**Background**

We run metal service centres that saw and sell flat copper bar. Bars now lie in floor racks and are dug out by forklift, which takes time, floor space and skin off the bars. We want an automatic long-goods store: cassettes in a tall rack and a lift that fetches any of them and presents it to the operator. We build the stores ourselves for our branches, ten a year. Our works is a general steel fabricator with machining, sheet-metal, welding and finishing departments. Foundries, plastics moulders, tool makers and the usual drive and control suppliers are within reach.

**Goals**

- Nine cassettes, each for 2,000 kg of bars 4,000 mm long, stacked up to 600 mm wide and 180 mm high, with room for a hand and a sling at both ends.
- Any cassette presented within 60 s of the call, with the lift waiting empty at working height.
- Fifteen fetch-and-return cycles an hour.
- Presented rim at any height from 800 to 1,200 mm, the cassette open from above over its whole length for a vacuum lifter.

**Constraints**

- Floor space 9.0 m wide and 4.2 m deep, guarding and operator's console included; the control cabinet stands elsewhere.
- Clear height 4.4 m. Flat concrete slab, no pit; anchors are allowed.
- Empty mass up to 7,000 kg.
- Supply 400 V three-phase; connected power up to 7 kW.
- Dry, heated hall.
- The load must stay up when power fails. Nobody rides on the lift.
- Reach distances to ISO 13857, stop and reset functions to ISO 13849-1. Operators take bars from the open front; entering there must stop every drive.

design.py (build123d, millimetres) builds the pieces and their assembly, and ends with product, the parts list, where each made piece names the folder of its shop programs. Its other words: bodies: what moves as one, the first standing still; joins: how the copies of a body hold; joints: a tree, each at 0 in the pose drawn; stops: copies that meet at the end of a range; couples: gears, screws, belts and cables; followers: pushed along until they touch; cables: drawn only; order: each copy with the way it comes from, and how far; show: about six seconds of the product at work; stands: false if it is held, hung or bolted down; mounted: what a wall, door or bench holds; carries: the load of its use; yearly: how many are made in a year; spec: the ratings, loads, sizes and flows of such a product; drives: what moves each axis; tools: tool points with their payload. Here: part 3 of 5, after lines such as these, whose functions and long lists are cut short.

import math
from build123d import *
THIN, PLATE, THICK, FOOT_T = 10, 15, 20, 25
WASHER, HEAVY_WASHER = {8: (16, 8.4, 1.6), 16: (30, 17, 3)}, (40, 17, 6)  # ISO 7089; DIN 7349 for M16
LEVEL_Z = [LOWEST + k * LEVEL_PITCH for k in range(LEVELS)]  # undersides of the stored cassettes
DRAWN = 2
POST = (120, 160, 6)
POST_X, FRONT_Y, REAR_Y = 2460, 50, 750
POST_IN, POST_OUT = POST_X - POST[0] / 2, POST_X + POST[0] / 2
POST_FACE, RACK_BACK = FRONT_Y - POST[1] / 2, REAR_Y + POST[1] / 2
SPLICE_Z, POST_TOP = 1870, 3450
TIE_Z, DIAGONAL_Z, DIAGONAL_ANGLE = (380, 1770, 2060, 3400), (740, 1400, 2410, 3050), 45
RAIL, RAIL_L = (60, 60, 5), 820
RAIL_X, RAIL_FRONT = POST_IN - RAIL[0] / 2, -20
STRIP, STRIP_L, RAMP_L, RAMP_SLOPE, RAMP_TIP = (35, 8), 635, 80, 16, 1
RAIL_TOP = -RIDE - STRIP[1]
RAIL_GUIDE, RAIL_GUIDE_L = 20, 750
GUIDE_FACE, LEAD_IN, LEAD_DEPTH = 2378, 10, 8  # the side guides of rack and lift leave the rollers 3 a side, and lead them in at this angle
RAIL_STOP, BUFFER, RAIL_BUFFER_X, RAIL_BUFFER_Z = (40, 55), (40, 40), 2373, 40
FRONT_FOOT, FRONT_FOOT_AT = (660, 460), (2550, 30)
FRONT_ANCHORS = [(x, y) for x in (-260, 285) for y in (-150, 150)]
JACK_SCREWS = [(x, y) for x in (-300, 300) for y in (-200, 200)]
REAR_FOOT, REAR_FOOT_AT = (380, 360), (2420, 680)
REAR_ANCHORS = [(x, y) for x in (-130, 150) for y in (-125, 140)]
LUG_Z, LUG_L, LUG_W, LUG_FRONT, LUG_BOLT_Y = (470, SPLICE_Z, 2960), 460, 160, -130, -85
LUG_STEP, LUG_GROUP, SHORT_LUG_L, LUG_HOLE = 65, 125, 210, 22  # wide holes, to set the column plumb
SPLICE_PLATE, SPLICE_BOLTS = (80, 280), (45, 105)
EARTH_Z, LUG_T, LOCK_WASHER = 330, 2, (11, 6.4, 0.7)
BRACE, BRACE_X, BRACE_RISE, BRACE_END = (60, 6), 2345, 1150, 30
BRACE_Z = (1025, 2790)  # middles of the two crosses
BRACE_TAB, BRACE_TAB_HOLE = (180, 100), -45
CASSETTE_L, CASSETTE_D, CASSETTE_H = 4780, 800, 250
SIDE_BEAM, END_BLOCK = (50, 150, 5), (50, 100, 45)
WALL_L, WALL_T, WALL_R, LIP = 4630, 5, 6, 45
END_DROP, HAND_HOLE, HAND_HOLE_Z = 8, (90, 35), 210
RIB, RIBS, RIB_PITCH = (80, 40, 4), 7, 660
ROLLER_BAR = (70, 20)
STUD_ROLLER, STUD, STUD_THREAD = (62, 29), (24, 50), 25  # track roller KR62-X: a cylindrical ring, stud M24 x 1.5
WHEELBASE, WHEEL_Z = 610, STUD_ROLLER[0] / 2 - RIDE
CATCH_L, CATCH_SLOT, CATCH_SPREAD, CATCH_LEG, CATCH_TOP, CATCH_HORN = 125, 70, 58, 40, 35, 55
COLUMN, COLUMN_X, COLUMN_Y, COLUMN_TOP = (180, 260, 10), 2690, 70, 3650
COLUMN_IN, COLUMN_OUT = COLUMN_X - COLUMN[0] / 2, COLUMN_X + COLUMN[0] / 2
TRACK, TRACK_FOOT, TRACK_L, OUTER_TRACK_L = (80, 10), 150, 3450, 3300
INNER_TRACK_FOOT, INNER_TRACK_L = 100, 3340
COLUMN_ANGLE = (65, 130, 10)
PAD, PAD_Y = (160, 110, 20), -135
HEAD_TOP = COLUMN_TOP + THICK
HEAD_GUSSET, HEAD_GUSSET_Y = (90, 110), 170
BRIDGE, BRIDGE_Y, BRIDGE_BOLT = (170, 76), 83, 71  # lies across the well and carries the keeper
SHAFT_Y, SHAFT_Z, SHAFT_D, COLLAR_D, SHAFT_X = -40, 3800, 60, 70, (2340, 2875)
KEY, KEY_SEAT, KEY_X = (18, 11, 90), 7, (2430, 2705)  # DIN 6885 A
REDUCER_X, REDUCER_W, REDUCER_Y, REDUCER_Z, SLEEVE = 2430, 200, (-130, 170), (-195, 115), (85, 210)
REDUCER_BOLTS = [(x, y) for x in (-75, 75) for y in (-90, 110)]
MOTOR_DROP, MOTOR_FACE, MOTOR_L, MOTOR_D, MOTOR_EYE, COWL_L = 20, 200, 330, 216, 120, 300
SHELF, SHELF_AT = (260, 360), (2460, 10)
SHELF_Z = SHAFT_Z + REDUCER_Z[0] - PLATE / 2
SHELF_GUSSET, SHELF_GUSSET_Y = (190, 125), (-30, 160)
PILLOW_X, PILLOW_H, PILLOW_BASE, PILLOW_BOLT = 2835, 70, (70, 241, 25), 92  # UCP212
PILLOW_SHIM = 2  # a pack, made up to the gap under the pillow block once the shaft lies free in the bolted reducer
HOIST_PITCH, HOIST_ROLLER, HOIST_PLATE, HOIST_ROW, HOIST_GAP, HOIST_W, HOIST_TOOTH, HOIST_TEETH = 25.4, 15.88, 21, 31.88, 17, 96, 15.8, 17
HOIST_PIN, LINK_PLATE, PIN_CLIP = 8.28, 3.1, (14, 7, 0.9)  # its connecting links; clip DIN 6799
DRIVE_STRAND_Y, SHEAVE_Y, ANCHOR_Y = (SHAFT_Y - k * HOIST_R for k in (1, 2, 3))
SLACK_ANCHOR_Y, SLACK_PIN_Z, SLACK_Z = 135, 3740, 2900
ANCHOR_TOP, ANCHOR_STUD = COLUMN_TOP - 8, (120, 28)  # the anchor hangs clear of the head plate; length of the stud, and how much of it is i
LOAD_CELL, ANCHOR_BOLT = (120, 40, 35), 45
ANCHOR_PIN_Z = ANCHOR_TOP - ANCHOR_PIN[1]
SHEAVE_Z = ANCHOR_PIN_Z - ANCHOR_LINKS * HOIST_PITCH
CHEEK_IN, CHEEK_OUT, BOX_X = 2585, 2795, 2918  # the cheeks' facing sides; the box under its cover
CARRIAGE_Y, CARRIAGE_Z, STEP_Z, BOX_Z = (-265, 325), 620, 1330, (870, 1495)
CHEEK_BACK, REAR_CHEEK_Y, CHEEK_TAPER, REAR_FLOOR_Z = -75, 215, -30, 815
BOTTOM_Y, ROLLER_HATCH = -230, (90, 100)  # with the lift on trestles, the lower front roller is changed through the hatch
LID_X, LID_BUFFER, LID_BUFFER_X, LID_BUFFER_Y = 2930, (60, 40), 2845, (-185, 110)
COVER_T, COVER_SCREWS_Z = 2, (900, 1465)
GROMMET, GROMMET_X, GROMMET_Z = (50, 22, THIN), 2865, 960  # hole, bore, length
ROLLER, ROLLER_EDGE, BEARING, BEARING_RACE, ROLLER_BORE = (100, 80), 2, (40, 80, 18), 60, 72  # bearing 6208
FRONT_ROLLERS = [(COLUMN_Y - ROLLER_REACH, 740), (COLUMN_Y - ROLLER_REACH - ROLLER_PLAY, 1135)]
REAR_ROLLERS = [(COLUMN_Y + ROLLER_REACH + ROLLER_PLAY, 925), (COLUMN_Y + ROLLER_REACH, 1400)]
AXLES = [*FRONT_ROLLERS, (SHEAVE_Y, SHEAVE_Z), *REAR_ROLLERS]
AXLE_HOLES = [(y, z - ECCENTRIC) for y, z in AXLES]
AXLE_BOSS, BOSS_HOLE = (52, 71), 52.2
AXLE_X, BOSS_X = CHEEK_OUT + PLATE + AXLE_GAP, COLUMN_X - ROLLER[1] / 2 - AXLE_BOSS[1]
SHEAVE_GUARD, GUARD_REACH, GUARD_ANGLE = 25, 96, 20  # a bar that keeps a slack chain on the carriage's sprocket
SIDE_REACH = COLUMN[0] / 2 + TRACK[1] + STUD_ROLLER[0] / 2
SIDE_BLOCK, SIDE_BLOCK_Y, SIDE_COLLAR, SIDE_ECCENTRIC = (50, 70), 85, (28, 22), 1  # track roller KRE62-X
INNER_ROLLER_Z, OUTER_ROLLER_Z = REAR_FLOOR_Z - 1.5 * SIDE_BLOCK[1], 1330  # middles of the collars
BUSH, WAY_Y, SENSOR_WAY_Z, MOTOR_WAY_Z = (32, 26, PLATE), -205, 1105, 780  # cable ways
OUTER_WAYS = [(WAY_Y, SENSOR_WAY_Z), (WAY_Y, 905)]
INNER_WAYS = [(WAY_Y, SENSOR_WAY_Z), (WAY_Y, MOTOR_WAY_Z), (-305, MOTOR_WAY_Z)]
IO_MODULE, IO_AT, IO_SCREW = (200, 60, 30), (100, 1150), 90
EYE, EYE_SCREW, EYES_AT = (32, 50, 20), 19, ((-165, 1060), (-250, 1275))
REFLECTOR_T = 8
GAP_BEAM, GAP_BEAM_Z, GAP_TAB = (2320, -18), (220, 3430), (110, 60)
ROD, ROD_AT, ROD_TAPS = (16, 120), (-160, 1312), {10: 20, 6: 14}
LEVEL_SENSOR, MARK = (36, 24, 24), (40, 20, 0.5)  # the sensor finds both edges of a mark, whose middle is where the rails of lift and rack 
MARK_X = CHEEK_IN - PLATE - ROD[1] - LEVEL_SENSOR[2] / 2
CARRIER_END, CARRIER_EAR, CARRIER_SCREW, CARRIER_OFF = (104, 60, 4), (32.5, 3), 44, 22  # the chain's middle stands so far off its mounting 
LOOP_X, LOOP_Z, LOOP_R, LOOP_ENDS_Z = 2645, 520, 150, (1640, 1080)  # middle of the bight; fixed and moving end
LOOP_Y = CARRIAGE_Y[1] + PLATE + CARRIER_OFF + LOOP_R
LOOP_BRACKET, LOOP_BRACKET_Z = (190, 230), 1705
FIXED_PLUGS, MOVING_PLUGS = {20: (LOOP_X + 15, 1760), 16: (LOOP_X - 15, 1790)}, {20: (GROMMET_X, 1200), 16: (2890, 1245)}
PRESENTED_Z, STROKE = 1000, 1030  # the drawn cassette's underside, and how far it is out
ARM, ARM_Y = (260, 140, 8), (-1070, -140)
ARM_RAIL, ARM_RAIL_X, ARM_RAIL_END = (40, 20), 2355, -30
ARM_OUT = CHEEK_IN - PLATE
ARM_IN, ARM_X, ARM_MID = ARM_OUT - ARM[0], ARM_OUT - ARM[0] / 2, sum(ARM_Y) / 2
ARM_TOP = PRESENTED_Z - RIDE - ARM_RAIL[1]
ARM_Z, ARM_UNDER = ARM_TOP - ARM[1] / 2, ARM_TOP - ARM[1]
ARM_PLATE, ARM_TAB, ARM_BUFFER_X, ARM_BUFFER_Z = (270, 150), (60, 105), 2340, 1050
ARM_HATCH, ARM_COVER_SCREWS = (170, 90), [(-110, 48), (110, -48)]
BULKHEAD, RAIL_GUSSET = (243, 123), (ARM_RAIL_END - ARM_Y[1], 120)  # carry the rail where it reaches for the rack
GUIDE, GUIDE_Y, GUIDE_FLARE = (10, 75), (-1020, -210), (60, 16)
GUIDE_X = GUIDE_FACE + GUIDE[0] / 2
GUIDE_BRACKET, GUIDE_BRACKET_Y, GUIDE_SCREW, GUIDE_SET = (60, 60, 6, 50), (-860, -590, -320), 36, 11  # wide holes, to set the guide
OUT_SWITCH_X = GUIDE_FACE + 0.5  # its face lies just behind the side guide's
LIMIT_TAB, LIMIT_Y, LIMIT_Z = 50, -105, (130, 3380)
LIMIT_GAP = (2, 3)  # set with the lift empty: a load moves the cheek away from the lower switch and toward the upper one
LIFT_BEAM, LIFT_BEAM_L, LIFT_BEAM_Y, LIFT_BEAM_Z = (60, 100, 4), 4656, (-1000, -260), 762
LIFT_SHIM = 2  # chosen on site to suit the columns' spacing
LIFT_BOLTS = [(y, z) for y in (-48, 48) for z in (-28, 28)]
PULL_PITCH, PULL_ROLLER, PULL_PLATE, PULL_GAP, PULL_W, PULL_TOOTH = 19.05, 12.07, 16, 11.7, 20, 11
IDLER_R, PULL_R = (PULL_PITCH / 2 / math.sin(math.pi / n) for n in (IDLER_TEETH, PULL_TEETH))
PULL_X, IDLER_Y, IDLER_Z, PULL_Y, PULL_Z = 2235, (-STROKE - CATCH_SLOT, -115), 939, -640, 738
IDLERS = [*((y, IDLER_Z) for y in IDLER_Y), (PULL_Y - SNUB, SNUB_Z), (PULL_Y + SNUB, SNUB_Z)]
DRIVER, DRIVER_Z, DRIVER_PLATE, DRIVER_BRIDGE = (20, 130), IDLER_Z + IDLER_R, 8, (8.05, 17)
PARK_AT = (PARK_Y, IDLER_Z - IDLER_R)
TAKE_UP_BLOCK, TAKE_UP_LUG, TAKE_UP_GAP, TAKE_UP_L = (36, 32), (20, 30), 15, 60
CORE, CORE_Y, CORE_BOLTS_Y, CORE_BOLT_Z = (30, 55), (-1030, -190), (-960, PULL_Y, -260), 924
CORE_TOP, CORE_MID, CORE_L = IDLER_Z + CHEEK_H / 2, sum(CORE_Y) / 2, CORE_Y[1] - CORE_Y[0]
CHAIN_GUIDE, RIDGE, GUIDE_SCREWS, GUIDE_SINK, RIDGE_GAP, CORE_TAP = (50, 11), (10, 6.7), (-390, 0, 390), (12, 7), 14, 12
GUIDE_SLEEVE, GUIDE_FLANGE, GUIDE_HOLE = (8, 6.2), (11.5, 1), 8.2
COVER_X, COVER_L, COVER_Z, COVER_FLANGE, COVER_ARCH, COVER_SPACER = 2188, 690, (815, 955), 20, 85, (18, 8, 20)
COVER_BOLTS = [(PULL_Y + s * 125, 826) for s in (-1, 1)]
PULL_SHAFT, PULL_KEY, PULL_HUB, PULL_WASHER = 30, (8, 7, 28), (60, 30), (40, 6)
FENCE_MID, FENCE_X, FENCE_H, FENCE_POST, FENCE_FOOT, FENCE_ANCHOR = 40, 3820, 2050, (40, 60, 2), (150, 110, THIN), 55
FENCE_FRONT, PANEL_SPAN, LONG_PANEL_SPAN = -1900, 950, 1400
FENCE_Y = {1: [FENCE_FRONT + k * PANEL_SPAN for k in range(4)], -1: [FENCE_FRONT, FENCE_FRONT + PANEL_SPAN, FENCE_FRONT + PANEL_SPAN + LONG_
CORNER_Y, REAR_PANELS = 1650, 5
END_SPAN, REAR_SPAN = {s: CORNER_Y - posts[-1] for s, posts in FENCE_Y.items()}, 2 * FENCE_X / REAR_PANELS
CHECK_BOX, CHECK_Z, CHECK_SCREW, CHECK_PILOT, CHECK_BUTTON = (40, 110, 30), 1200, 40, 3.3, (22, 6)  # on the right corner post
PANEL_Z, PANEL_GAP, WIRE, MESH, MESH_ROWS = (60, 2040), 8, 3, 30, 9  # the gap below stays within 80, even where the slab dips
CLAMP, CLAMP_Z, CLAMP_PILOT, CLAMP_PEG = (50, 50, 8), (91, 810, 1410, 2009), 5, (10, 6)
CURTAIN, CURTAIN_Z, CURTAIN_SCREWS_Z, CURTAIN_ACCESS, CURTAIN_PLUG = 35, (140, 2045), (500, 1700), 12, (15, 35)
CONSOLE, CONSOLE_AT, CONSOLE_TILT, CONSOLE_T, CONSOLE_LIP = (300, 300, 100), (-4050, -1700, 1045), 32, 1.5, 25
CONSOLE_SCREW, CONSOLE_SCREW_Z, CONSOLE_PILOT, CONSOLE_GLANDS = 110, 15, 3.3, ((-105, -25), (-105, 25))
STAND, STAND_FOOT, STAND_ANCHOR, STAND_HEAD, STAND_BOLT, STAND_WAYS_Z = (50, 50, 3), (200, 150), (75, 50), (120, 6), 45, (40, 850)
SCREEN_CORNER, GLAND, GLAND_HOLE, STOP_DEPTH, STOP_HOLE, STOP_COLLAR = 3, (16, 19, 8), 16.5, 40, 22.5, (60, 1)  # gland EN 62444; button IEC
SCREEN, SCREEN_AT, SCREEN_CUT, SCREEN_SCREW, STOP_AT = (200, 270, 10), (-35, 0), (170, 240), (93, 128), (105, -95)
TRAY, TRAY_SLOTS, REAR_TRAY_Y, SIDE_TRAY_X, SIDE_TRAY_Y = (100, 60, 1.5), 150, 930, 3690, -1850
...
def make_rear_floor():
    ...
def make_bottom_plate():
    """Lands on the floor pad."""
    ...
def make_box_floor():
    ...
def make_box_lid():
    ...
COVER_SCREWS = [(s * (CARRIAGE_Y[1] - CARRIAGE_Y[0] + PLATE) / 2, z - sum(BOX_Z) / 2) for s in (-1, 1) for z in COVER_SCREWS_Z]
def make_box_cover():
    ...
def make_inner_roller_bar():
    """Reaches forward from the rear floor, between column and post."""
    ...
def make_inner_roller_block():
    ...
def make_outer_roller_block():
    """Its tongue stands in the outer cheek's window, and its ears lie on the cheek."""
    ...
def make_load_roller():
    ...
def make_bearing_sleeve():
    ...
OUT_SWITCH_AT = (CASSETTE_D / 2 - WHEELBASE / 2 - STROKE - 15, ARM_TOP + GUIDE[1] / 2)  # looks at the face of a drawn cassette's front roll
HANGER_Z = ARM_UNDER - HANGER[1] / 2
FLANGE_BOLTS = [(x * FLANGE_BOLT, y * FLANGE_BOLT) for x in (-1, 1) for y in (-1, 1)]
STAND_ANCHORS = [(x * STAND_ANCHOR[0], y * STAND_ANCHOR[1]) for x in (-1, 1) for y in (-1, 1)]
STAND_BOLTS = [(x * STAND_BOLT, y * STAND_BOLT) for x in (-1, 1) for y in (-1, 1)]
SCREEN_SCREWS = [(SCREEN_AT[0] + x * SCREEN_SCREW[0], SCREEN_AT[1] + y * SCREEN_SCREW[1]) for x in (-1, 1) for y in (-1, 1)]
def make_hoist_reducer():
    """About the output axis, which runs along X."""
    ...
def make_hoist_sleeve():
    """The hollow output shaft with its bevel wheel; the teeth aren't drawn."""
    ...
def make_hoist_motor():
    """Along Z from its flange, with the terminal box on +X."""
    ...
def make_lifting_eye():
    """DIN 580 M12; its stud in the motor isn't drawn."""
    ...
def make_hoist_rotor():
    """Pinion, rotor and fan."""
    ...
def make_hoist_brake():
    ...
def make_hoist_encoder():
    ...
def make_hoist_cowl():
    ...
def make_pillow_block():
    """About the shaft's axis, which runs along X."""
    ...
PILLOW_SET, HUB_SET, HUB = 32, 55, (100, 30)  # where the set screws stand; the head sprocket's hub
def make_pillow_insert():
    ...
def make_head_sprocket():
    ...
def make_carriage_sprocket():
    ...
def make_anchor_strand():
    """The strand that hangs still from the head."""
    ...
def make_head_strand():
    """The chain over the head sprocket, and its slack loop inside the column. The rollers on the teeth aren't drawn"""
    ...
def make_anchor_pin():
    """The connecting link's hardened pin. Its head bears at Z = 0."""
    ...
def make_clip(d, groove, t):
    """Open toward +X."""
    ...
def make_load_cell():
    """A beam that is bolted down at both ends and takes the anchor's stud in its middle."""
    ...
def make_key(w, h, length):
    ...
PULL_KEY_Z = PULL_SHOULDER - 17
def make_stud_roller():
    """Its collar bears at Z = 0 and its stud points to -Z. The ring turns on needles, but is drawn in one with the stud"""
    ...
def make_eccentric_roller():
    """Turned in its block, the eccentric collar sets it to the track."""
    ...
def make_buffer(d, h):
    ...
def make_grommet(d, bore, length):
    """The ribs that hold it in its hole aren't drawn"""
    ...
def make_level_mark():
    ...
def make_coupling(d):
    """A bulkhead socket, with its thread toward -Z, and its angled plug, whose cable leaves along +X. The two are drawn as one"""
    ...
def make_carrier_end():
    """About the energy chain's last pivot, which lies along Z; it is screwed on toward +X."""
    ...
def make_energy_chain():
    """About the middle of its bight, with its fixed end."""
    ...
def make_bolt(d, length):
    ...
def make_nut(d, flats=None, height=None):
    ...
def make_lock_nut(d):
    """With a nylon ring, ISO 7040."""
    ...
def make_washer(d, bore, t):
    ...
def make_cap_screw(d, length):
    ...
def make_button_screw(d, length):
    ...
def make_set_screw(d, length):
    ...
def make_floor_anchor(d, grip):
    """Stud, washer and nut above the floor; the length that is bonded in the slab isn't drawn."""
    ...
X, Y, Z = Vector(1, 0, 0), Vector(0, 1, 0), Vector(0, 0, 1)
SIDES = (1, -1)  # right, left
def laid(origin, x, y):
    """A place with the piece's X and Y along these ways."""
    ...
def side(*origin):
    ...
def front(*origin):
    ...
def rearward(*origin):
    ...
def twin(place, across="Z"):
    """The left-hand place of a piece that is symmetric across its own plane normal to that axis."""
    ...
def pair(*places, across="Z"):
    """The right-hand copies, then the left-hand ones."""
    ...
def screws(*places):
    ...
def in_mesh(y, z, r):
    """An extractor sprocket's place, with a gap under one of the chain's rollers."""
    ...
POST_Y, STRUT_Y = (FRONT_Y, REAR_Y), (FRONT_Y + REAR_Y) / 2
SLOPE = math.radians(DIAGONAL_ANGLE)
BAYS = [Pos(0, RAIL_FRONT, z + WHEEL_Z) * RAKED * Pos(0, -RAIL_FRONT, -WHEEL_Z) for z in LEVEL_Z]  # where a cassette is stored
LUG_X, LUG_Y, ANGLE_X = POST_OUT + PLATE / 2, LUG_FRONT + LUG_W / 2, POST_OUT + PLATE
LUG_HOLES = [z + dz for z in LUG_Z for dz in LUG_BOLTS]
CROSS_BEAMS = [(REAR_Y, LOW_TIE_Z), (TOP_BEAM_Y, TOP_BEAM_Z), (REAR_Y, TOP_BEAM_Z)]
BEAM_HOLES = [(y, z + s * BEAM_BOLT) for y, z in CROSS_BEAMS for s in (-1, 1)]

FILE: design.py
BRACES = [(z, s, RACK_BACK + THIN / 2 + s * (THIN + BRACE[1]) / 2) for z in BRACE_Z for s in (1, -1)]  # middle, slope, depth
BRACE_HOLES = [(e * BRACE_X, y - s * THIN / 2, z + e * s * BRACE_RISE / 2) for z, s, y in BRACES for e in (-1, 1)]
BRACE_GRIP = (THIN + BRACE[1]) / 2
BEAM_Y, END_X = (SIDE_BEAM[0] / 2, CASSETTE_D - SIDE_BEAM[0] / 2), WALL_L / 2
WHEEL_Y = [(CASSETTE_D + s * WHEELBASE) / 2 for s in (-1, 1)]
POCKETED = Pos(0, WHEEL_Y[0], WHEEL_Z) * Rot(-math.degrees(math.asin(STRIP[1] / WHEELBASE)), 0, 0) * Pos(0, -WHEEL_Y[0], -WHEEL_Z)
CASSETTES = [Pos(0, -STROKE, PRESENTED_Z) if k == DRAWN else bay * POCKETED for k, bay in enumerate(BAYS)]
STOP_Y = WHEEL_Y[1] + STUD_ROLLER[0] / 2 + BUFFER[1]
TRACK_OUT = [COLUMN[k] / 2 + TRACK[1] / 2 for k in (0, 1)]
HEAD_AXIS = laid((0, SHAFT_Y, SHAFT_Z), Z, -Y)  # Z along the shaft, keyways up
MOTOR = laid((REDUCER_X, SHAFT_Y + MOTOR_FACE, SHAFT_Z - MOTOR_DROP), X, -Z)
SLEEVE_END = REDUCER_X - SLEEVE[1] / 2
CHAIN_ENDS = [(ANCHOR_Y, ANCHOR_PIN_Z), (SLACK_ANCHOR_Y, SLACK_PIN_Z)]
CELL_TOP = HEAD_TOP + LOAD_CELL[2]
PILLOW_Y = (SHAFT_Y - PILLOW_BOLT, SHAFT_Y + PILLOW_BOLT)
BOX_MID = sum(CARRIAGE_Y) / 2
BEARING_X = [COLUMN_X + s * (ROLLER[1] - BEARING[2]) / 2 for s in (-1, 1)]
SIDE_ROLLERS = [(COLUMN_X - SIDE_REACH, INNER_ROLLER_Z), (COLUMN_X + SIDE_REACH, OUTER_ROLLER_Z)]
GUARD_AT = (SHEAVE_Y - GUARD_REACH * math.sin(math.radians(GUARD_ANGLE)), SHEAVE_Z - GUARD_REACH * math.cos(math.radians(GUARD_ANGLE)))
EYES = [*[laid((ARM_OUT, y, z), Y, -Z) for y, z in EYES_AT], laid((*GAP_BEAM, GAP_BEAM_Z[0] + THIN / 2), Y, -X)]
REFLECTORS = [*[twin(eye, "X") for eye in EYES[:2]], laid((*GAP_BEAM, GAP_BEAM_Z[1] - THIN / 2), Y, X)]
BACK_FACE, BRACKET_FACE = CARRIAGE_Y[1] + PLATE, LOOP_Y + LOOP_R + CARRIER_OFF
CARRIER_ENDS = [side(LOOP_X, LOOP_Y + LOOP_R, LOOP_ENDS_Z[0]), laid((LOOP_X, LOOP_Y - LOOP_R, LOOP_ENDS_Z[1]), -Y, -Z)]
SENSOR = laid((ARM_OUT - ROD[1], *ROD_AT), Y, -Z)
BRACKET_X, LIFT_END = GUIDE_X + GUIDE[0] / 2, LIFT_BEAM_L / 2
HANGER_X = LIFT_END + THIN + LIFT_SHIM
GUIDE_BOLTS = [Pos(BRACKET_X + GUIDE_SCREW, y, ARM_TOP + GUIDE_BRACKET[2]) for y in GUIDE_BRACKET_Y]
PILLOW_BOLTS = [Pos(PILLOW_X, y, SHAFT_Z - PILLOW_H + PILLOW_BASE[2]) for y in PILLOW_Y]
LIFT_HOLES = [(y + dy, LIFT_BEAM_Z + dz) for y in LIFT_BEAM_Y for dy, dz in LIFT_BOLTS]
CHEEK_FACE = [PULL_X + s * (CORE[0] / 2 + THIN) for s in (-1, 1)]
TAKE_UP_X = [face + s * TAKE_UP_LUG[0] / 2 for face, s in zip(CHEEK_FACE, (-1, 1))]
TAKE_UP_TIP = IDLER_Y[0] + TAKE_UP_BLOCK[0] / 2
COVER_FACE = ARM_Y[0] - PLATE - COVER_T

GEARBOX, SPROCKET = side(ARM_IN, PULL_Y, PULL_Z), in_mesh(PULL_Y, PULL_Z, PULL_R)
OUTPUT = Pos(ARM_IN - PULL_X, 0, 0) * SPROCKET
POSTS = [(s, y) for s in SIDES for y in FENCE_Y[s]]
FENCE_FACE = FENCE_X + FENCE_POST[0] / 2
REAR_RUN_X, REAR_RUN_FACE = [FENCE_MID - FENCE_X + k * REAR_SPAN for k in range(REAR_PANELS + 1)], CORNER_Y + FENCE_POST[1] / 2
CHECK = laid((FENCE_MID + FENCE_FACE - FENCE_POST[0], CORNER_Y, CHECK_Z), -Y, Z)
DESK = Pos(CONSOLE_AT) * Rot(0, -CONSOLE_TILT, 0)
OVER = Rot(180, 0, 0)
RISER = laid((POST_OUT, REAR_Y, RISER_Z), Z, -Y)
PLUGS = laid((-POST_OUT, REAR_Y, PLUG_BOX_Z), -Y, Z)


def on_cassettes(places):
    return [cassette * place for cassette in CASSETTES for place in places]


def in_bays(place):
    return [bay * place for bay in BAYS]


def couplings(d):
    """On the rack's bracket, and in the rear wall of the carriage's box."""
    (x, z), (box_x, box_z) = FIXED_PLUGS[d], MOVING_PLUGS[d]
    return screws(laid((x, BRACKET_FACE, z), -Z, X), laid((box_x, BACK_FACE, box_z), -X, Z))


def on_fence(s, place):
    return Pos(FENCE_MID, 0, 0) * (place if s > 0 else twin(place, "Y"))


def panels(span):
    return [on_fence(s, side(FENCE_FACE, (a + b) / 2, sum(PANEL_Z) / 2)) for s in SIDES for a, b in zip(FENCE_Y[s], FENCE_Y[s][1:]) if b - a == span]


def end_panel(s):
    return on_fence(s, side(FENCE_FACE, CORNER_Y - END_SPAN[s] / 2, sum(PANEL_Z) / 2))


def clamps(out):
    """So far off the posts' faces: those of the side runs, then those of the rear run."""
    return [*(on_fence(s, side(FENCE_FACE + out, y, z)) for s, y in (*POSTS, *((s, CORNER_Y) for s in SIDES)) for z in CLAMP_Z),
            *(rearward(x, REAR_RUN_FACE + out, z) for x in REAR_RUN_X for z in CLAMP_Z)]


CORNER_POSTS = [on_fence(s, Pos(FENCE_X, CORNER_Y, 0)) for s in SIDES]
REAR_RUN_POSTS = [laid((x, REAR_RUN_FACE - FENCE_POST[0] / 2, 0), Y, -X) for x in REAR_RUN_X[1:-1]]
GREY_POSTS = CORNER_POSTS + REAR_RUN_POSTS

AT = {
    # rack
    "Front foot": pair(Pos(*FRONT_FOOT_AT, FOOT_T / 2)),
    "Rear foot": pair(Pos(*REAR_FOOT_AT, FOOT_T / 2)),
    "Lower front post": [Pos(s * POST_X, FRONT_Y, FOOT_T) for s in SIDES],
    "Upper front post": [Pos(s * POST_X, FRONT_Y, SPLICE_Z + THIN) for s in SIDES],
    "Post flange": [Pos(s * POST_X, FLANGE_Y, SPLICE_Z + e * THIN / 2) for s in SIDES for e in (-1, 1)],
    "Post bolt": screws(*[Pos(POST_X + x, FLANGE_Y + y, SPLICE_Z + THIN) for x, y in FLANGE_HOLES]),
    "Post nut": screws(*[toward((POST_X + x, FLANGE_Y + y, SPLICE_Z - THIN), -Z) for x, y in FLANGE_HOLES]),
    "Lower rear post": pair(Pos(POST_X, REAR_Y, FOOT_T), across="Y"),
    "Upper rear post": pair(Pos(POST_X, REAR_Y, SPLICE_Z), across="Y"),
    "Foot gusset": pair(*[g for y in POST_Y for g in (laid((POST_IN, y, FOOT_T), -X, Z), laid((POST_X, y - POST[1] / 2, FOOT_T), -Y, Z))]),
    "Side tie": pair(*[front(POST_X, STRUT_Y, z) for z in TIE_Z]),
    "Side diagonal": pair(*[Plane((POST_X, STRUT_Y, z), (0, -math.sin(SLOPE), s * math.cos(SLOPE)), (0, math.cos(SLOPE), s * math.sin(SLOPE))).location
                            for z, s in zip(DIAGONAL_Z, (1, -1, 1, -1))], across="Y"),
    "Rail": pair(*in_bays(front(RAIL_X, RAIL_FRONT + RAIL_L / 2, RAIL_TOP - RAIL[1] / 2))),
    "Rail strip": pair(*in_bays(front(GUIDE_FACE - STRIP[0] / 2, RAIL_FRONT + STRIP_L / 2, RAIL_TOP + STRIP[1] / 2))),
    "Rail ramp": pair(*in_bays(laid((GUIDE_FACE - STRIP[0] / 2, RAIL_FRONT + STRIP_L + RAMP_L, RAIL_TOP), -Y, X)), across="Y"),
    "Rail guide": pair(*in_bays(Pos(GUIDE_FACE, RAIL_FRONT, RAIL_TOP + RAIL_GUIDE / 2))),
    "Rail stop": pair(*in_bays(front(RAIL_BUFFER_X, STOP_Y + PLATE / 2, RAIL_TOP + RAIL_STOP[1] / 2))),
    "Rail buffer": screws(*in_bays(front(RAIL_BUFFER_X, STOP_Y, RAIL_TOP + RAIL_BUFFER_Z))),
    "Level mark": pair(*[front(MARK_X, POST_FACE - MARK[2] / 2, ROD_AT[1] + z - PRESENTED_Z) for z in LEVEL_Z]),
    "Barrier tab": [Pos(GAP_TAB_X, GAP_BEAM[1], z) for z in GAP_BEAM_Z],
    "Loop bracket": pair(front(LOOP_BRACKET_X, BRACKET_FACE + THIN / 2, LOOP_BRACKET_Z)),
    "Energy chain": pair(side(LOOP_X, LOOP_Y, LOOP_Z)),
    "Energy chain end": pair(CARRIER_ENDS[1]),
    "Energy chain screw": screws(*[end * toward((CARRIER_OFF - CARRIER_END[2], 0, s * CARRIER_SCREW), -X) for end in CARRIER_ENDS for s in (-1, 1)]),
    "Motor coupling": couplings(20),
    "Bus coupling": couplings(16),
    "Long lug": pair(*[side(LUG_X, LUG_Y, z) for z in LUG_Z[::2]]),
    "Short lug": pair(*[side(LUG_X, LUG_Y, SPLICE_Z + s * LUG_GROUP) for s in (-1, 1)]),
    "Limit tab": pair(*[side(LUG_X, LUG_Y, z) for z in LIMIT_Z]),
    "Splice plate": pair(front(POST_X, RACK_BACK + THIN / 2, SPLICE_Z)),
    "Splice sleeve": pair(*[front(POST_X, REAR_Y, SPLICE_Z + z) for z in SPLICE_BOLTS]),
    "Splice bolt": screws(*[toward((POST_X, RACK_BACK + THIN, SPLICE_Z + z), Y) for z in SPLICE_BOLTS]),
    "Splice nut": screws(*[toward((POST_X, RACK_BACK - POST[1], SPLICE_Z + z), -Y) for z in SPLICE_BOLTS]),
    "Low tie": [side(0, *CROSS_BEAMS[0])],
    "Top beam": [side(0, *at) for at in CROSS_BEAMS[1:]],
    "Beam plate": pair(*[side(POST_IN - PLATE / 2, *at) for at in CROSS_BEAMS]),
    "Beam sleeve": pair(*[side(POST_X, *at) for at in BEAM_HOLES]),
    "Beam bolt": screws(*[toward((POST_IN - PLATE, *at), -X) for at in BEAM_HOLES]),
    "Beam nut": screws(*[toward((POST_OUT, *at), X) for at in BEAM_HOLES]),
    "Brace tab": pair(*[front(BRACE_X - BRACE_TAB_HOLE, RACK_BACK + THIN / 2, z + s * BRACE_RISE / 2) for z in BRACE_Z for s in (-1, 1)]),
    "Brace": [front(0, y, z) * Rot(0, 0, s * math.degrees(math.atan2(BRACE_RISE, 2 * BRACE_X))) for z, s, y in BRACES],
    "Brace bolt": [toward((x, y - BRACE_GRIP, z), -Y) for x, y, z in BRACE_HOLES],
    "Brace nut": [toward((x, y + BRACE_GRIP, z), Y) for x, y, z in BRACE_HOLES],
    "Rack anchor": screws(*[Pos(at[0] + x, at[1] + y, 0) for at, holes in ((FRONT_FOOT_AT, FRONT_ANCHORS), (REAR_FOOT_AT, REAR_ANCHORS)) for x, y in holes]),
    "Jack screw": screws(*[Pos(FRONT_FOOT_AT[0] + x, FRONT_FOOT_AT[1] + y, 50) for x, y in JACK_SCREWS]),
    "Jack nut": screws(*[Pos(FRONT_FOOT_AT[0] + x, FRONT_FOOT_AT[1] + y, FOOT_T) for x, y in JACK_SCREWS]),
    "Floor pad": pair(Pos(COLUMN_X, PAD_Y, FOOT_T + PAD[2] / 2)),
    "Column pilot": pair(Pos(COLUMN_X, COLUMN_Y, FOOT_T + PLATE / 2)),
    # cassettes
    "Cassette beam": on_cassettes([side(0, y, SIDE_BEAM[1] / 2) for y in BEAM_Y]),
    "End block": on_cassettes(pair(*[side((CASSETTE_L - END_BLOCK[2]) / 2, y, SIDE_BEAM[1] - END_BLOCK[1] / 2) for y in BEAM_Y])),
    "Cassette wall": on_cassettes([side(0, SIDE_BEAM[0], 0), laid((0, CASSETTE_D - SIDE_BEAM[0], 0), -Y, Z)]),
    "Cassette end": on_cassettes(pair(side(END_X + THIN / 2, CASSETTE_D / 2, 0))),
    "Roller bar": on_cassettes(pair(side(END_X + THIN + ROLLER_BAR[1] / 2, CASSETTE_D / 2, ROLLER_BAR[0] / 2 - END_DROP))),
    "Rib": on_cassettes([front((k - RIBS // 2) * RIB_PITCH, CASSETTE_D / 2, RIB[1] / 2) for k in range(RIBS)]),
    "Catch": on_cassettes(pair(*[side(PULL_X + s * CATCH_SPREAD, 0, 0) for s in (-1, 1)])),
    "Cassette roller": on_cassettes(screws(*[side(END_X + THIN + ROLLER_BAR[1], y, WHEEL_Z) for y in WHEEL_Y])),
    "Roller nut": on_cassettes(screws(*[toward((END_X, y, WHEEL_Z), -X) for y in WHEEL_Y])),
    # columns and heads
    "Column": [Pos(s * COLUMN_X, COLUMN_Y, FOOT_T) for s in SIDES],
    "Track": pair(*[Pos(COLUMN_X, COLUMN_Y + s * TRACK_OUT[1], TRACK_FOOT + TRACK_L / 2) for s in (-1, 1)]),
    "Outer track": pair(Pos(COLUMN_X + TRACK_OUT[0], COLUMN_Y, TRACK_FOOT + OUTER_TRACK_L / 2) * Rot(0, 0, 90)),
    "Inner track": pair(Pos(COLUMN_X - TRACK_OUT[0], COLUMN_Y, INNER_TRACK_FOOT + INNER_TRACK_L / 2) * Rot(0, 0, 90)),
    "Column angle": pair(*[laid((ANGLE_X, LUG_FRONT + COLUMN_ANGLE[1], z), X, -Y) for z in LUG_Z]),
    "Lug washer": screws(*[toward((POST_OUT, LUG_BOLT_Y, z), -X) for z in LUG_HOLES]),
    "Lug bolt": screws(*[toward((POST_OUT - HEAVY_WASHER[2], LUG_BOLT_Y, z), -X) for z in LUG_HOLES]),
    "Lug nut": screws(*[toward((ANGLE_X + COLUMN_ANGLE[2], LUG_BOLT_Y, z), X) for z in LUG_HOLES]),
    "Head plate": pair(Pos(COLUMN_X, COLUMN_Y, COLUMN_TOP + THICK / 2)),
    "Outer head rib": pair(side(COLUMN_OUT + THIN / 2, 0, COLUMN_TOP)),
    "Inner head rib": pair(side(COLUMN_IN - THIN / 2, 0, COLUMN_TOP)),
    "Head gusset": pair(laid((COLUMN_OUT + THIN, HEAD_GUSSET_Y, COLUMN_TOP), X, -Z)),
    "Chain keeper": pair(side(COLUMN_X, SHAFT_Y, SHAFT_Z)),
    "Keeper bridge": pair(Pos(COLUMN_X, BRIDGE_Y, HEAD_TOP + THIN / 2)),
    "Bridge bolt": screws(*[Pos(COLUMN_X + s * BRIDGE_BOLT, BRIDGE_Y, HEAD_TOP + THIN) for s in (-1, 1)]),
    "Shelf": pair(Pos(*SHELF_AT, SHELF_Z)),
    "Shelf gusset": pair(*[laid((COLUMN_IN - THIN, y, SHELF_Z - PLATE / 2), -X, -Z) for y in SHELF_GUSSET_Y]),
    "Hoist reducer": [Pos(s * REDUCER_X, SHAFT_Y, SHAFT_Z) for s in SIDES],
    "Hoist sleeve": screws(Pos(REDUCER_X, 0, 0) * HEAD_AXIS),
    "Hoist motor": screws(MOTOR),
    "Hoist rotor": screws(MOTOR),
    "Lifting eye": [Pos(s * REDUCER_X, SHAFT_Y + MOTOR_FACE + MOTOR_EYE, SHAFT_Z - MOTOR_DROP + MOTOR_D / 2 - 1) for s in SIDES],
    "Hoist brake": screws(MOTOR * Pos(0, 0, MOTOR_L + 35)),
    "Hoist encoder": screws(MOTOR * Pos(0, 0, MOTOR_L + 130)),
    "Hoist cowl": screws(MOTOR * Pos(0, 0, MOTOR_L - 30)),
    "Reducer bolt": screws(*[toward((REDUCER_X + x, SHAFT_Y + y, SHELF_Z - PLATE / 2), -Z) for x, y in REDUCER_BOLTS]),
    "Head shaft": screws(Pos(SHAFT_X[0], 0, 0) * HEAD_AXIS),
    "Head key": screws(*[Pos(x, 0, SHAFT_D / 2 - KEY_SEAT) * HEAD_AXIS for x in KEY_X]),
    "Shaft washer": pair(side(SLEEVE_END - THIN / 2, SHAFT_Y, SHAFT_Z)),
    "Shaft bolt": screws(toward((SLEEVE_END - THIN, SHAFT_Y, SHAFT_Z), -X)),
    "Head sprocket": screws(Pos(COLUMN_X, 0, 0) * HEAD_AXIS),
    "Pillow spacer": [Pos(s * PILLOW_X, SHAFT_Y, HEAD_TOP) for s in SIDES],
    "Pillow shim": pair(Pos(PILLOW_X, SHAFT_Y, SHAFT_Z - PILLOW_H - PILLOW_SHIM / 2)),
    "Pillow block": [Pos(s * PILLOW_X, SHAFT_Y, SHAFT_Z) for s in SIDES],
    "Pillow insert": screws(Pos(PILLOW_X, 0, 0) * HEAD_AXIS),
    "Set screw": screws(*[toward((x, SHAFT_Y, SHAFT_Z + e * (SHAFT_FIT / 2 + 10)), e * Z) for x, e in ((COLUMN_X + HUB_SET, -1), (PILLOW_X + PILLOW_SET, 1))]),
    "Pillow washer": screws(*PILLOW_BOLTS),
    "Pillow bolt": screws(*[at * Pos(0, 0, WASHER[16][2]) for at in PILLOW_BOLTS]),
    "Pillow nut": screws(*[toward((PILLOW_X, y, COLUMN_TOP), -Z) for y in PILLOW_Y]),
    "Load cell": screws(Pos(COLUMN_X, ANCHOR_Y, HEAD_TOP)),
    "Chain anchor": screws(Pos(COLUMN_X, ANCHOR_Y, ANCHOR_TOP)),
    "Anchor stud": screws(Pos(COLUMN_X, ANCHOR_Y, ANCHOR_TOP - ANCHOR_STUD[1] + ANCHOR_STUD[0])),
    "Anchor bolt": screws(*[Pos(COLUMN_X + s * ANCHOR_BOLT, ANCHOR_Y, CELL_TOP) for s in (-1, 1)]),
    "Anchor pin": screws(*[side(COLUMN_X + HOIST_W / 2, *at) for at in CHAIN_ENDS]),
    "Anchor clip": screws(*[laid((COLUMN_X - HOIST_W / 2, *at), -Z, -Y) for at in CHAIN_ENDS]),
    "Anchor nut": screws(Pos(COLUMN_X, ANCHOR_Y, CELL_TOP)),
    "Anchor strand": pair(side(COLUMN_X, ANCHOR_Y, ANCHOR_PIN_Z)),
    "Head strand": pair(side(COLUMN_X, SHAFT_Y, SHAFT_Z)),
    # carriages
    "Front plate": pair(front(COLUMN_X, CARRIAGE_Y[0] - PLATE / 2, CARRIAGE_Z)),
    "Rear plate": pair(front(COLUMN_X, CARRIAGE_Y[1] + PLATE / 2, CARRIAGE_Z)),
    "Outer cheek": pair(side(CHEEK_OUT + PLATE / 2, COLUMN_Y, CARRIAGE_Z)),
    "Inner cheek": pair(side(CHEEK_IN - PLATE / 2, COLUMN_Y, CARRIAGE_Z)),
    "Rear cheek": pair(side(CHEEK_IN - PLATE / 2, COLUMN_Y, CARRIAGE_Z)),
    "Rear floor": pair(Pos(*REAR_FLOOR_AT, REAR_FLOOR_Z + PLATE / 2)),
    "Bottom plate": pair(Pos(COLUMN_X, (BOTTOM_Y + CHEEK_BACK) / 2, CARRIAGE_Z + PLATE / 2)),
    "Box floor": pair(Pos((SKIRT_X + BOX_X) / 2, BOX_MID, BOX_Z[0] + THIN / 2)),
    "Box lid": pair(Pos(COLUMN_X, COLUMN_Y, BOX_Z[1] + THIN / 2)),
    "Box cover": pair(side(BOX_X + COVER_T / 2, BOX_MID, sum(BOX_Z) / 2)),
    "Cover screw": screws(*[side(BOX_X + COVER_T, BOX_MID + y, sum(BOX_Z) / 2 + z) for y, z in COVER_SCREWS]),
    "Lid buffer": screws(*[Pos(LID_BUFFER_X, y, BOX_Z[1] + THIN) for y in LID_BUFFER_Y]),
    "Grommet": screws(front(GROMMET_X, CARRIAGE_Y[0] - PLATE, GROMMET_Z)),
    "Cable bush": screws(*[side(SKIRT_X, *at) for at in OUTER_WAYS], *[toward((ARM_OUT, *at), -X) for at in INNER_WAYS]),
    "Inner roller bar": pair(front(SIDE_ROLLERS[0][0], (SIDE_BLOCK_Y + CARRIAGE_Y[1]) / 2, REAR_FLOOR_Z - SIDE_BLOCK[1] / 2)),
    "Inner roller block": pair(front(SIDE_ROLLERS[0][0], SIDE_BLOCK_Y + FOOT_T / 2, INNER_ROLLER_Z)),
    "Outer roller block": pair(front(SIDE_ROLLERS[1][0], SIDE_BLOCK_Y + FOOT_T / 2, OUTER_ROLLER_Z)),
    "Side roller": screws(*[laid((x, SIDE_BLOCK_Y, z + SIDE_ECCENTRIC), Z, -X) for x, z in SIDE_ROLLERS]),
    "Side roller nut": screws(*[laid((x, SIDE_BLOCK_Y + FOOT_T, z + SIDE_ECCENTRIC), Z, X) for x, z in SIDE_ROLLERS]),
    "Load roller": pair(*[side(COLUMN_X, *at) for at in (*FRONT_ROLLERS, *REAR_ROLLERS)]),
    "Carriage sprocket": pair(laid((COLUMN_X, SHEAVE_Y, SHEAVE_Z), -Y, -Z)),
    "Bearing outer": pair(*[side(x, *at) for at in AXLES for x in BEARING_X]),
    "Bearing inner": pair(*[side(x, *at) for at in AXLES for x in BEARING_X]),
    "Bearing sleeve": pair(*[side(COLUMN_X, *at) for at in AXLES]),
    "Axle boss": pair(*[side(BOSS_X + AXLE_BOSS[1] / 2, *at) for at in AXLE_HOLES]),
    "Sprocket guard": pair(side(COLUMN_X, *GUARD_AT)),
    "Axle": screws(*[laid((AXLE_X, *at), Z, -Y) for at in AXLE_HOLES]),
    "Axle nut": screws(*[toward((BOSS_X, *at), -X) for at in AXLE_HOLES]),
    "Input module": screws(side(SKIRT_X, *IO_AT)),
    "Module screw": screws(*[side(SKIRT_X + IO_MODULE[2], IO_AT[0] + s * IO_SCREW, IO_AT[1]) for s in (-1, 1)]),
    "Light barrier": EYES,
    "Barrier screw": [eye * Pos(0, s * EYE_SCREW, EYE[2]) for eye in EYES for s in (-1, 1)],
    "Reflector": REFLECTORS,
    "Reflector screw": [at * Pos(0, s * EYE_SCREW, REFLECTOR_T) for at in REFLECTORS for s in (-1, 1)],
    "Sensor rod": screws(toward((ARM_OUT, *ROD_AT), -X)),
    "Rod bolt": screws(side(CHEEK_IN, *ROD_AT)),
    "Level sensor": screws(SENSOR),
    "Sensor screw": screws(SENSOR * Pos(0, 0, LEVEL_SENSOR[2])),
    # arms and lift beams
    "Right arm": [front(ARM_X, ARM_MID, ARM_Z)],
    "Left arm": [front(-ARM_X, ARM_MID, ARM_Z)],
    "Arm plate": pair(front(ARM_X, ARM_Y[0] - PLATE / 2, ARM_Z)),
    "Arm cover": pair(front(ARM_X, COVER_FACE + COVER_T / 2, ARM_Z)),
    "Arm cover screw": screws(*[front(ARM_X + x, COVER_FACE, ARM_Z + z) for x, z in ARM_COVER_SCREWS]),
    "Arm buffer": screws(toward((ARM_BUFFER_X, ARM_Y[0], ARM_BUFFER_Z), Y)),
    "Arm rail": pair(front(ARM_RAIL_X, (ARM_Y[0] + ARM_RAIL_END) / 2, ARM_TOP + ARM_RAIL[1] / 2)),
    "Bulkhead": pair(front(ARM_IN + ARM[2] + BULKHEAD[0] / 2, ARM_Y[1] - THIN / 2, ARM_TOP - ARM[2] - BULKHEAD[1] / 2)),
    "Rail gusset": pair(laid((ARM_RAIL_X, ARM_Y[1], ARM_TOP), Y, -Z)),
    "Side guide": pair(laid((BRACKET_X, GUIDE_Y[1], ARM_TOP + GUIDE[1] / 2), -Y, Z), across="Y"),
    "Side guide screw": screws(*[toward((GUIDE_FACE, y, ARM_TOP + GUIDE[1] / 2), -X) for y in GUIDE_BRACKET_Y]),
    "Guide bracket": pair(*[front(BRACKET_X, y, ARM_TOP) for y in GUIDE_BRACKET_Y]),
    "Guide washer": screws(*GUIDE_BOLTS),
    "Guide bolt": screws(*[at * Pos(0, 0, WASHER[8][2]) for at in GUIDE_BOLTS]),
    "Proximity switch": screws(side(OUT_SWITCH_X, *OUT_SWITCH_AT), side(ARM_IN - 5, *PARK_AT)),
    "Switch nut": screws(side(GUIDE_X + GUIDE[0] / 2, *OUT_SWITCH_AT), toward((ARM_IN, *PARK_AT), -X)),
    "Limit switch": screws(*[toward((ARM_OUT - gap, LIMIT_Y, z), -X) for gap, z in zip(LIMIT_GAP, LIMIT_Z)]),
    "Limit nut": screws(*[toward((ANGLE_X, LIMIT_Y, z), X) for z in LIMIT_Z]),
    "Lift beam": [side(0, y, LIFT_BEAM_Z) for y in LIFT_BEAM_Y],
    "Lift beam plate": pair(*[side(LIFT_END + THIN / 2, y, LIFT_BEAM_Z) for y in LIFT_BEAM_Y]),
    "Lift shim": pair(*[side(HANGER_X - LIFT_SHIM / 2, y, LIFT_BEAM_Z) for y in LIFT_BEAM_Y]),
    "Hanger": pair(*[side(HANGER_X + THIN / 2, y, HANGER_Z) for y in LIFT_BEAM_Y]),
    "Hanger gusset": pair(laid((HANGER_X + THIN, LIFT_BEAM_Y[0], ARM_UNDER), X, -Z)),
    "Rear hanger gusset": pair(laid((HANGER_X + THIN, LIFT_BEAM_Y[1], ARM_UNDER), X, -Z)),
    "Lift bolt": screws(*[laid((LIFT_END, *at), Z, Y) for at in LIFT_HOLES]),
    "Lift nut": screws(*[toward((HANGER_X + THIN, *at), X) for at in LIFT_HOLES]),
    # extractors
    "Motor plate": pair(Pos(-THIN / 2, 0, 0) * GEARBOX),
    "Extractor gearbox": screws(GEARBOX),
    "Extractor motor": screws(GEARBOX),
    "Extractor rotor": screws(GEARBOX),
    "Extractor brake": screws(GEARBOX * Pos(0, 0, 230)),
    "Extractor encoder": screws(GEARBOX * Pos(0, 0, 260)),
    "Extractor shaft": screws(OUTPUT),
    "Flange screw": screws(*[GEARBOX * Pos(*at, -THIN) * OVER for at in FLANGE_BOLTS]),
    "Sprocket key": screws(OUTPUT * Pos(PULL_SHAFT / 2 - 4, 0, PULL_KEY_Z)),
    "Drive sprocket": screws(SPROCKET),
    "Sprocket washer": pair(SPROCKET * Pos(0, 0, -(PULL_TOOTH + PULL_WASHER[1]) / 2)),
    "Sprocket bolt": screws(SPROCKET * Pos(0, 0, -PULL_TOOTH / 2 - PULL_WASHER[1]) * OVER),
    "Boss": screws(*[toward((CHEEK_FACE[1], y, CORE_BOLT_Z), -X) for y in CORE_BOLTS_Y]),
    "Chain cheek": pair(*[side(PULL_X + s * (CORE[0] + THIN) / 2, PULL_Y, PULL_Z) for s in (1, -1)]),
    "Chain core": pair(Pos(PULL_X, CORE_MID, CORE_TOP), across="X"),
    "Core bolt": screws(*[toward((CHEEK_FACE[0], y, CORE_BOLT_Z), -X) for y in CORE_BOLTS_Y]),
    "Chain guide": screws(Pos(PULL_X, CORE_MID, CORE_TOP) * Rot(0, 0, 90)),
    "Guide sleeve": screws(*[Pos(PULL_X, CORE_MID + y, CORE_TOP + GUIDE_SINK[1]) for y in GUIDE_SCREWS]),
    "Guide screw": screws(*[Pos(PULL_X, CORE_MID + y, CORE_TOP + GUIDE_SINK[1] + GUIDE_FLANGE[1]) for y in GUIDE_SCREWS]),
    "Idler": pair(*[in_mesh(*at, IDLER_R) for at in IDLERS]),
    "Idler hub": pair(*[side(PULL_X, *at) for at in IDLERS]),
    "Take-up block": pair(*[side(face + s * PLATE / 2, *IDLERS[0]) for face, s in zip(CHEEK_FACE, (-1, 1))]),
    "Take-up lug": pair(*[front(x, TAKE_UP_TIP + TAKE_UP_GAP + PLATE / 2, IDLER_Z) for x in TAKE_UP_X]),
    "Take-up screw": screws(*[toward((x, TAKE_UP_TIP + TAKE_UP_L, IDLER_Z), Y) for x in TAKE_UP_X]),
    "Take-up nut": screws(*[toward((x, TAKE_UP_TIP + TAKE_UP_GAP + PLATE, IDLER_Z), Y) for x in TAKE_UP_X]),
    "Take-up bolt": screws(toward((CHEEK_FACE[0] - PLATE, *IDLERS[0]), -X)),
    "End idler bolt": screws(toward((CHEEK_FACE[0], *IDLERS[1]), -X)),
    "Snub idler bolt": screws(*[toward((CHEEK_FACE[0], *at), -X) for at in IDLERS[2:]]),

    "Idler nut": screws(toward((CHEEK_FACE[1] + PLATE, *IDLERS[0]), X), *[toward((CHEEK_FACE[1], *at), X) for at in IDLERS[1:]]),
    "Chain cover": pair(side(COVER_X, PULL_Y, 0), across="X"),
    "Cover spacer": pair(*[side(CHEEK_FACE[0] - COVER_SPACER[2] / 2, *at) for at in COVER_BOLTS]),
    "Cover bolt": screws(*[toward((COVER_X, *at), -X) for at in COVER_BOLTS]),
    "Extractor chain": pair(side(PULL_X, PULL_Y, PULL_Z)),
    "Driver": pair(side(PULL_X, IDLER_Y[0], DRIVER_Z)),
    # guarding, console, trays
    "Curtain post": [on_fence(s, Pos(FENCE_X, FENCE_FRONT, FENCE_FOOT[2])) for s in SIDES],
    "Fence post": [on_fence(s, Pos(FENCE_X, y, FENCE_FOOT[2])) for s, y in POSTS if y != FENCE_FRONT],
    "Fence foot": [on_fence(s, Pos(FENCE_X, y, FENCE_FOOT[2] / 2)) for s, y in POSTS],
    "Corner post": [post * Pos(0, 0, FENCE_FOOT[2]) for post in CORNER_POSTS],
    "Rear fence post": [post * Pos(0, 0, FENCE_FOOT[2]) for post in REAR_RUN_POSTS],
    "Rear fence foot": [post * Pos(0, 0, FENCE_FOOT[2] / 2) for post in GREY_POSTS],
    "Fence anchor": [*(on_fence(s, Pos(FENCE_X + e * FENCE_ANCHOR, y, 0)) for s, y in POSTS for e in (-1, 1)),
                     *(post * Pos(e * FENCE_ANCHOR, 0, 0) for post in GREY_POSTS for e in (-1, 1))],
    "Post cap": [*(on_fence(s, Pos(FENCE_X, y, FENCE_H)) for s, y in POSTS[1:]), *(post * Pos(0, 0, FENCE_H) for post in GREY_POSTS)],
    "Mesh panel": panels(PANEL_SPAN),
    "Long mesh panel": panels(LONG_PANEL_SPAN),
    "Right end mesh panel": [end_panel(1)],
    "Left end mesh panel": [end_panel(-1)],
    "Rear mesh panel": [rearward(x + REAR_SPAN / 2, REAR_RUN_FACE, sum(PANEL_Z) / 2) for x in REAR_RUN_X[:-1]],
    "Mesh clamp": clamps(0),
    "Clamp screw": clamps(WIRE + CLAMP[2]),
    "Check button": [CHECK],
    "Check button screw": [CHECK * Pos(0, s * CHECK_SCREW, CHECK_BOX[2]) for s in (-1, 1)],
    "Light curtain": [on_fence(s, Pos(FENCE_FACE - FENCE_POST[0], FENCE_FRONT, CURTAIN_Z[0])) for s in SIDES],
    "Curtain screw": [on_fence(s, side(FENCE_FACE - FENCE_POST[0] + FENCE_POST[2], FENCE_FRONT, z)) for s in SIDES for z in CURTAIN_SCREWS_Z],
    "Lamp base": [on_fence(1, Pos(FENCE_X, FENCE_FRONT, FENCE_H))],
    "Lamp lens": [on_fence(1, Pos(FENCE_X, FENCE_FRONT, FENCE_H + 100))],
    "Stand foot": [Pos(*CONSOLE_AT[:2], THIN / 2)],
    "Stand anchor": [Pos(CONSOLE_AT[0] + x, CONSOLE_AT[1] + y, 0) for x, y in STAND_ANCHORS],
    "Stand": [Pos(*CONSOLE_AT[:2], THIN)],
    "Stand grommet": [toward((CONSOLE_AT[0] + s * STAND[0] / 2, CONSOLE_AT[1], z), s * X) for s, z in zip(SIDES, STAND_WAYS_Z)],
    "Stand head": [DESK * Pos(0, 0, -STAND_HEAD[1] / 2)],
    "Console floor": [DESK],
    "Stand screw": [DESK * Pos(*at, CONSOLE_T) for at in STAND_BOLTS],
    "Console shell": [DESK * Pos(0, 0, CONSOLE[2]) * OVER],
    "Console screw": [DESK * toward((e * CONSOLE_SCREW, s * CONSOLE[1] / 2, CONSOLE_SCREW_Z), s * Y) for s in SIDES for e in (-1, 1)],
    "Touch panel": [DESK * Pos(*SCREEN_AT, CONSOLE[2])],
    "Panel screw": [DESK * Pos(*at, CONSOLE[2] - CONSOLE_T) * OVER for at in SCREEN_SCREWS],
    "Stop collar": [DESK * Pos(*STOP_AT, CONSOLE[2])],
    "Stop button": [DESK * Pos(*STOP_AT, CONSOLE[2] + STOP_COLLAR[1])],
    "Stop nut": [DESK * Pos(*STOP_AT, CONSOLE[2] - CONSOLE_T) * OVER],
    "Console gland": [DESK * Pos(*at, 0) * OVER for at in CONSOLE_GLANDS],
    "Gland nut": [DESK * Pos(*at, CONSOLE_T) for at in CONSOLE_GLANDS],
    "Rear tray": [Pos((k + 0.5) * REAR_TRAY_L - POST_X, REAR_TRAY_Y, 0) for k in range(3)],
    "Right tray": [on_fence(1, laid((SIDE_TRAY_X, SIDE_TRAY_Y + LONG_TRAY_L / 2, 0), Y, -X))],
    "Left tray": [on_fence(-1, laid((SIDE_TRAY_X, SIDE_TRAY_Y + TRAY_L / 2, 0), Y, -X))],
    "Riser tray": screws(RISER),
    "Riser screw": screws(*[RISER * Pos(s * RISER_SCREW, 0, TRAY[2]) for s in (-1, 1)]),
    "Earth lug": [PLUGS * Pos(0, EARTH_Z - PLUG_BOX_Z, 0)],
    "Toothed washer": [PLUGS * Pos(0, EARTH_Z - PLUG_BOX_Z, LUG_T)],
    "Earth stud": [PLUGS * Pos(0, EARTH_Z - PLUG_BOX_Z, LUG_T + LOCK_WASHER[2])],
    "Plug box": [PLUGS],
    "Plug box screw": [PLUGS * Pos(0, s * PLUG_BOX_SCREW, PLUG_BOX[2]) for s in (-1, 1)],
}


def placed(name, piece):
    return [place * piece for place in AT[name]]


if __name__ == "__main__":
    assembly = Compound(children=[
        *placed("Front foot", make_front_foot()),  # Front foot
        *placed("Rear foot", make_rear_foot()),  # Rear foot
        *placed("Lower front post", make_lower_front_post()),  # Lower front post
        *placed("Upper front post", make_upper_front_post()),  # Upper front post
        *placed("Post flange", make_post_flange()),  # Post flange
        *placed("Post bolt", make_bolt(16, 40)),  # Post bolt
        *placed("Post nut", make_nut(16)),  # Post nut
        *placed("Lower rear post", make_lower_rear_post()),  # Lower rear post
        *placed("Upper rear post", make_upper_rear_post()),  # Upper rear post
        *placed("Foot gusset", make_foot_gusset()),  # Foot gusset
        *placed("Side tie", make_side_tie()),  # Side tie
        *placed("Side diagonal", make_side_diagonal()),  # Side diagonal
        *placed("Rail", make_rail()),  # Rail
        *placed("Rail strip", make_rail_strip()),  # Rail strip
        *placed("Rail ramp", make_rail_ramp()),  # Rail ramp
        *placed("Rail guide", make_rail_guide()),  # Rail guide
        *placed("Rail stop", make_rail_stop()),  # Rail stop
        *placed("Rail buffer", make_buffer(*BUFFER)),  # Rail buffer
        *placed("Level mark", make_level_mark()),  # Level mark
        *placed("Barrier tab", make_barrier_tab()),  # Barrier tab
        *placed("Loop bracket", make_loop_bracket()),  # Loop bracket
        *placed("Energy chain", make_energy_chain()),  # Energy chain
        *placed("Energy chain end", make_carrier_end()),  # Energy chain end
        *placed("Energy chain screw", make_cap_screw(6, 12)),  # Energy chain screw
        *placed("Motor coupling", make_coupling(20)),  # Motor coupling
        *placed("Bus coupling", make_coupling(16)),  # Bus coupling
        *placed("Long lug", make_long_lug()),  # Long lug
        *placed("Short lug", make_short_lug()),  # Short lug
        *placed("Limit tab", make_limit_tab()),  # Limit tab
        *placed("Splice plate", make_splice_plate()),  # Splice plate
        *placed("Splice sleeve", make_splice_sleeve()),  # Splice sleeve
        *placed("Splice bolt", make_bolt(16, 200)),  # Splice bolt
        *placed("Splice nut", make_nut(16)),  # Splice nut
        *placed("Low tie", make_low_tie()),  # Low tie
        *placed("Top beam", make_top_beam()),  # Top beam
        *placed("Beam plate", make_beam_plate()),  # Beam plate
        *placed("Beam sleeve", make_beam_sleeve()),  # Beam sleeve
        *placed("Beam bolt", make_bolt(16, 160)),  # Beam bolt
        *placed("Beam nut", make_nut(16)),  # Beam nut
        *placed("Brace tab", make_brace_tab()),  # Brace tab
        *placed("Brace", make_brace()),  # Brace
        *placed("Brace bolt", make_bolt(16, 35)),  # Brace bolt
        *placed("Brace nut", make_nut(16)),  # Brace nut
        *placed("Rack anchor", make_floor_anchor(20, FOOT_T)),  # Rack anchor
        *placed("Jack screw", make_bolt(16, 50)),  # Jack screw
        *placed("Jack nut", make_nut(16)),  # Jack nut
        *placed("Floor pad", make_floor_pad()),  # Floor pad
        *placed("Column pilot", make_column_pilot()),  # Column pilot
        *placed("Cassette beam", make_cassette_beam()),  # Cassette beam
        *placed("End block", make_end_block()),  # End block
        *placed("Cassette wall", make_cassette_wall()),  # Cassette wall
        *placed("Cassette end", make_cassette_end()),  # Cassette end
        *placed("Roller bar", make_roller_bar()),  # Roller bar
        *placed("Rib", make_rib()),  # Rib
        *placed("Catch", make_catch()),  # Catch
        *placed("Cassette roller", make_stud_roller()),  # Cassette roller
        *placed("Roller nut", make_nut(24)),  # Roller nut
        *placed("Column", make_column()),  # Column
        *placed("Track", make_track()),  # Track
        *placed("Outer track", make_outer_track()),  # Outer track
        *placed("Inner track", make_inner_track()),  # Inner track
        *placed("Column angle", make_column_angle()),  # Column angle
        *placed("Lug washer", make_washer(*HEAVY_WASHER)),  # Lug washer
        *placed("Lug bolt", make_bolt(16, 50)),  # Lug bolt
        *placed("Lug nut", make_nut(16)),  # Lug nut
        *placed("Head plate", make_head_plate()),  # Head plate
        *placed("Outer head rib", make_outer_head_rib()),  # Outer head rib
        *placed("Inner head rib", make_inner_head_rib()),  # Inner head rib
        *placed("Head gusset", make_head_gusset()),  # Head gusset
        *placed("Chain keeper", make_chain_keeper()),  # Chain keeper
        *placed("Keeper bridge", make_keeper_bridge()),  # Keeper bridge
        *placed("Bridge bolt", make_bolt(10, 25)),  # Bridge bolt
        *placed("Shelf", make_shelf()),  # Shelf
        *placed("Shelf gusset", make_shelf_gusset()),  # Shelf gusset
        *placed("Hoist reducer", make_hoist_reducer()),  # Hoist reducer
        *placed("Hoist sleeve", make_hoist_sleeve()),  # Hoist sleeve
        *placed("Hoist motor", make_hoist_motor()),  # Hoist motor
        *placed("Hoist rotor", make_hoist_rotor()),  # Hoist rotor
        *placed("Lifting eye", make_lifting_eye()),  # Lifting eye
        *placed("Hoist brake", make_hoist_brake()),  # Hoist brake
        *placed("Hoist encoder", make_hoist_encoder()),  # Hoist encoder
        *placed("Hoist cowl", make_hoist_cowl()),  # Hoist cowl
        *placed("Reducer bolt", make_bolt(16, 40)),  # Reducer bolt
        *placed("Head shaft", make_head_shaft()),  # Head shaft
        *placed("Head key", make_key(*KEY)),  # Head key
        *placed("Shaft washer", make_shaft_washer()),  # Shaft washer
        *placed("Shaft bolt", make_bolt(20, 50)),  # Shaft bolt
        *placed("Head sprocket", make_head_sprocket()),  # Head sprocket
        *placed("Pillow spacer", make_pillow_spacer()),  # Pillow spacer
        *placed("Pillow shim", make_pillow_shim()),  # Pillow shim
        *placed("Pillow block", make_pillow_block()),  # Pillow block
        *placed("Pillow insert", make_pillow_insert()),  # Pillow insert
        *placed("Set screw", make_set_screw(10, 10)),  # Set screw
        *placed("Pillow washer", make_washer(*WASHER[16])),  # Pillow washer
        *placed("Pillow bolt", make_bolt(16, 130)),  # Pillow bolt
        *placed("Pillow nut", make_lock_nut(16)),  # Pillow nut
        *placed("Load cell", make_load_cell()),  # Load cell
        *placed("Chain anchor", make_chain_anchor()),  # Chain anchor
        *placed("Anchor stud", make_set_screw(20, ANCHOR_STUD[0])),  # Anchor stud
        *placed("Anchor bolt", make_bolt(12, 50)),  # Anchor bolt
        *placed("Anchor pin", make_anchor_pin()),  # Anchor pin
        *placed("Anchor clip", make_clip(*PIN_CLIP)),  # Anchor clip
        *placed("Anchor nut", make_nut(20)),  # Anchor nut
        *placed("Anchor strand", make_anchor_strand()),  # Anchor strand
        *placed("Head strand", make_head_strand()),  # Head strand
        *placed("Front plate", make_front_plate()),  # Front plate
        *placed("Rear plate", make_rear_plate()),  # Rear plate
        *placed("Outer cheek", make_outer_cheek()),  # Outer cheek
        *placed("Inner cheek", make_inner_cheek()),  # Inner cheek
        *placed("Rear cheek", make_rear_cheek()),  # Rear cheek
        *placed("Rear floor", make_rear_floor()),  # Rear floor
        *placed("Bottom plate", make_bottom_plate()),  # Bottom plate
        *placed("Box floor", make_box_floor()),  # Box floor
        *placed("Box lid", make_box_lid()),  # Box lid
        *placed("Box cover", make_box_cover()),  # Box cover
        *placed("Cover screw", make_button_screw(6, 12)),  # Cover screw
        *placed("Lid buffer", make_buffer(*LID_BUFFER)),  # Lid buffer
        *placed("Grommet", make_grommet(*GROMMET)),  # Grommet
        *placed("Cable bush", make_grommet(*BUSH)),  # Cable bush
        *placed("Inner roller bar", make_inner_roller_bar()),  # Inner roller bar
        *placed("Inner roller block", make_inner_roller_block()),  # Inner roller block
        *placed("Outer roller block", make_outer_roller_block()),  # Outer roller block
        *placed("Side roller", make_eccentric_roller()),  # Side roller
        *placed("Side roller nut", make_nut(24)),  # Side roller nut
        *placed("Load roller", make_load_roller()),  # Load roller
        *placed("Carriage sprocket", make_carriage_sprocket()),  # Carriage sprocket
        *placed("Bearing outer", make_ring(BEARING[1], BEARING_RACE + 0.1, BEARING[2])),  # Bearing outer
        *placed("Bearing inner", make_ring(BEARING_RACE, BEARING[0], BEARING[2])),  # Bearing inner
        *placed("Bearing sleeve", make_bearing_sleeve()),  # Bearing sleeve
        *placed("Axle boss", make_axle_boss()),  # Axle boss
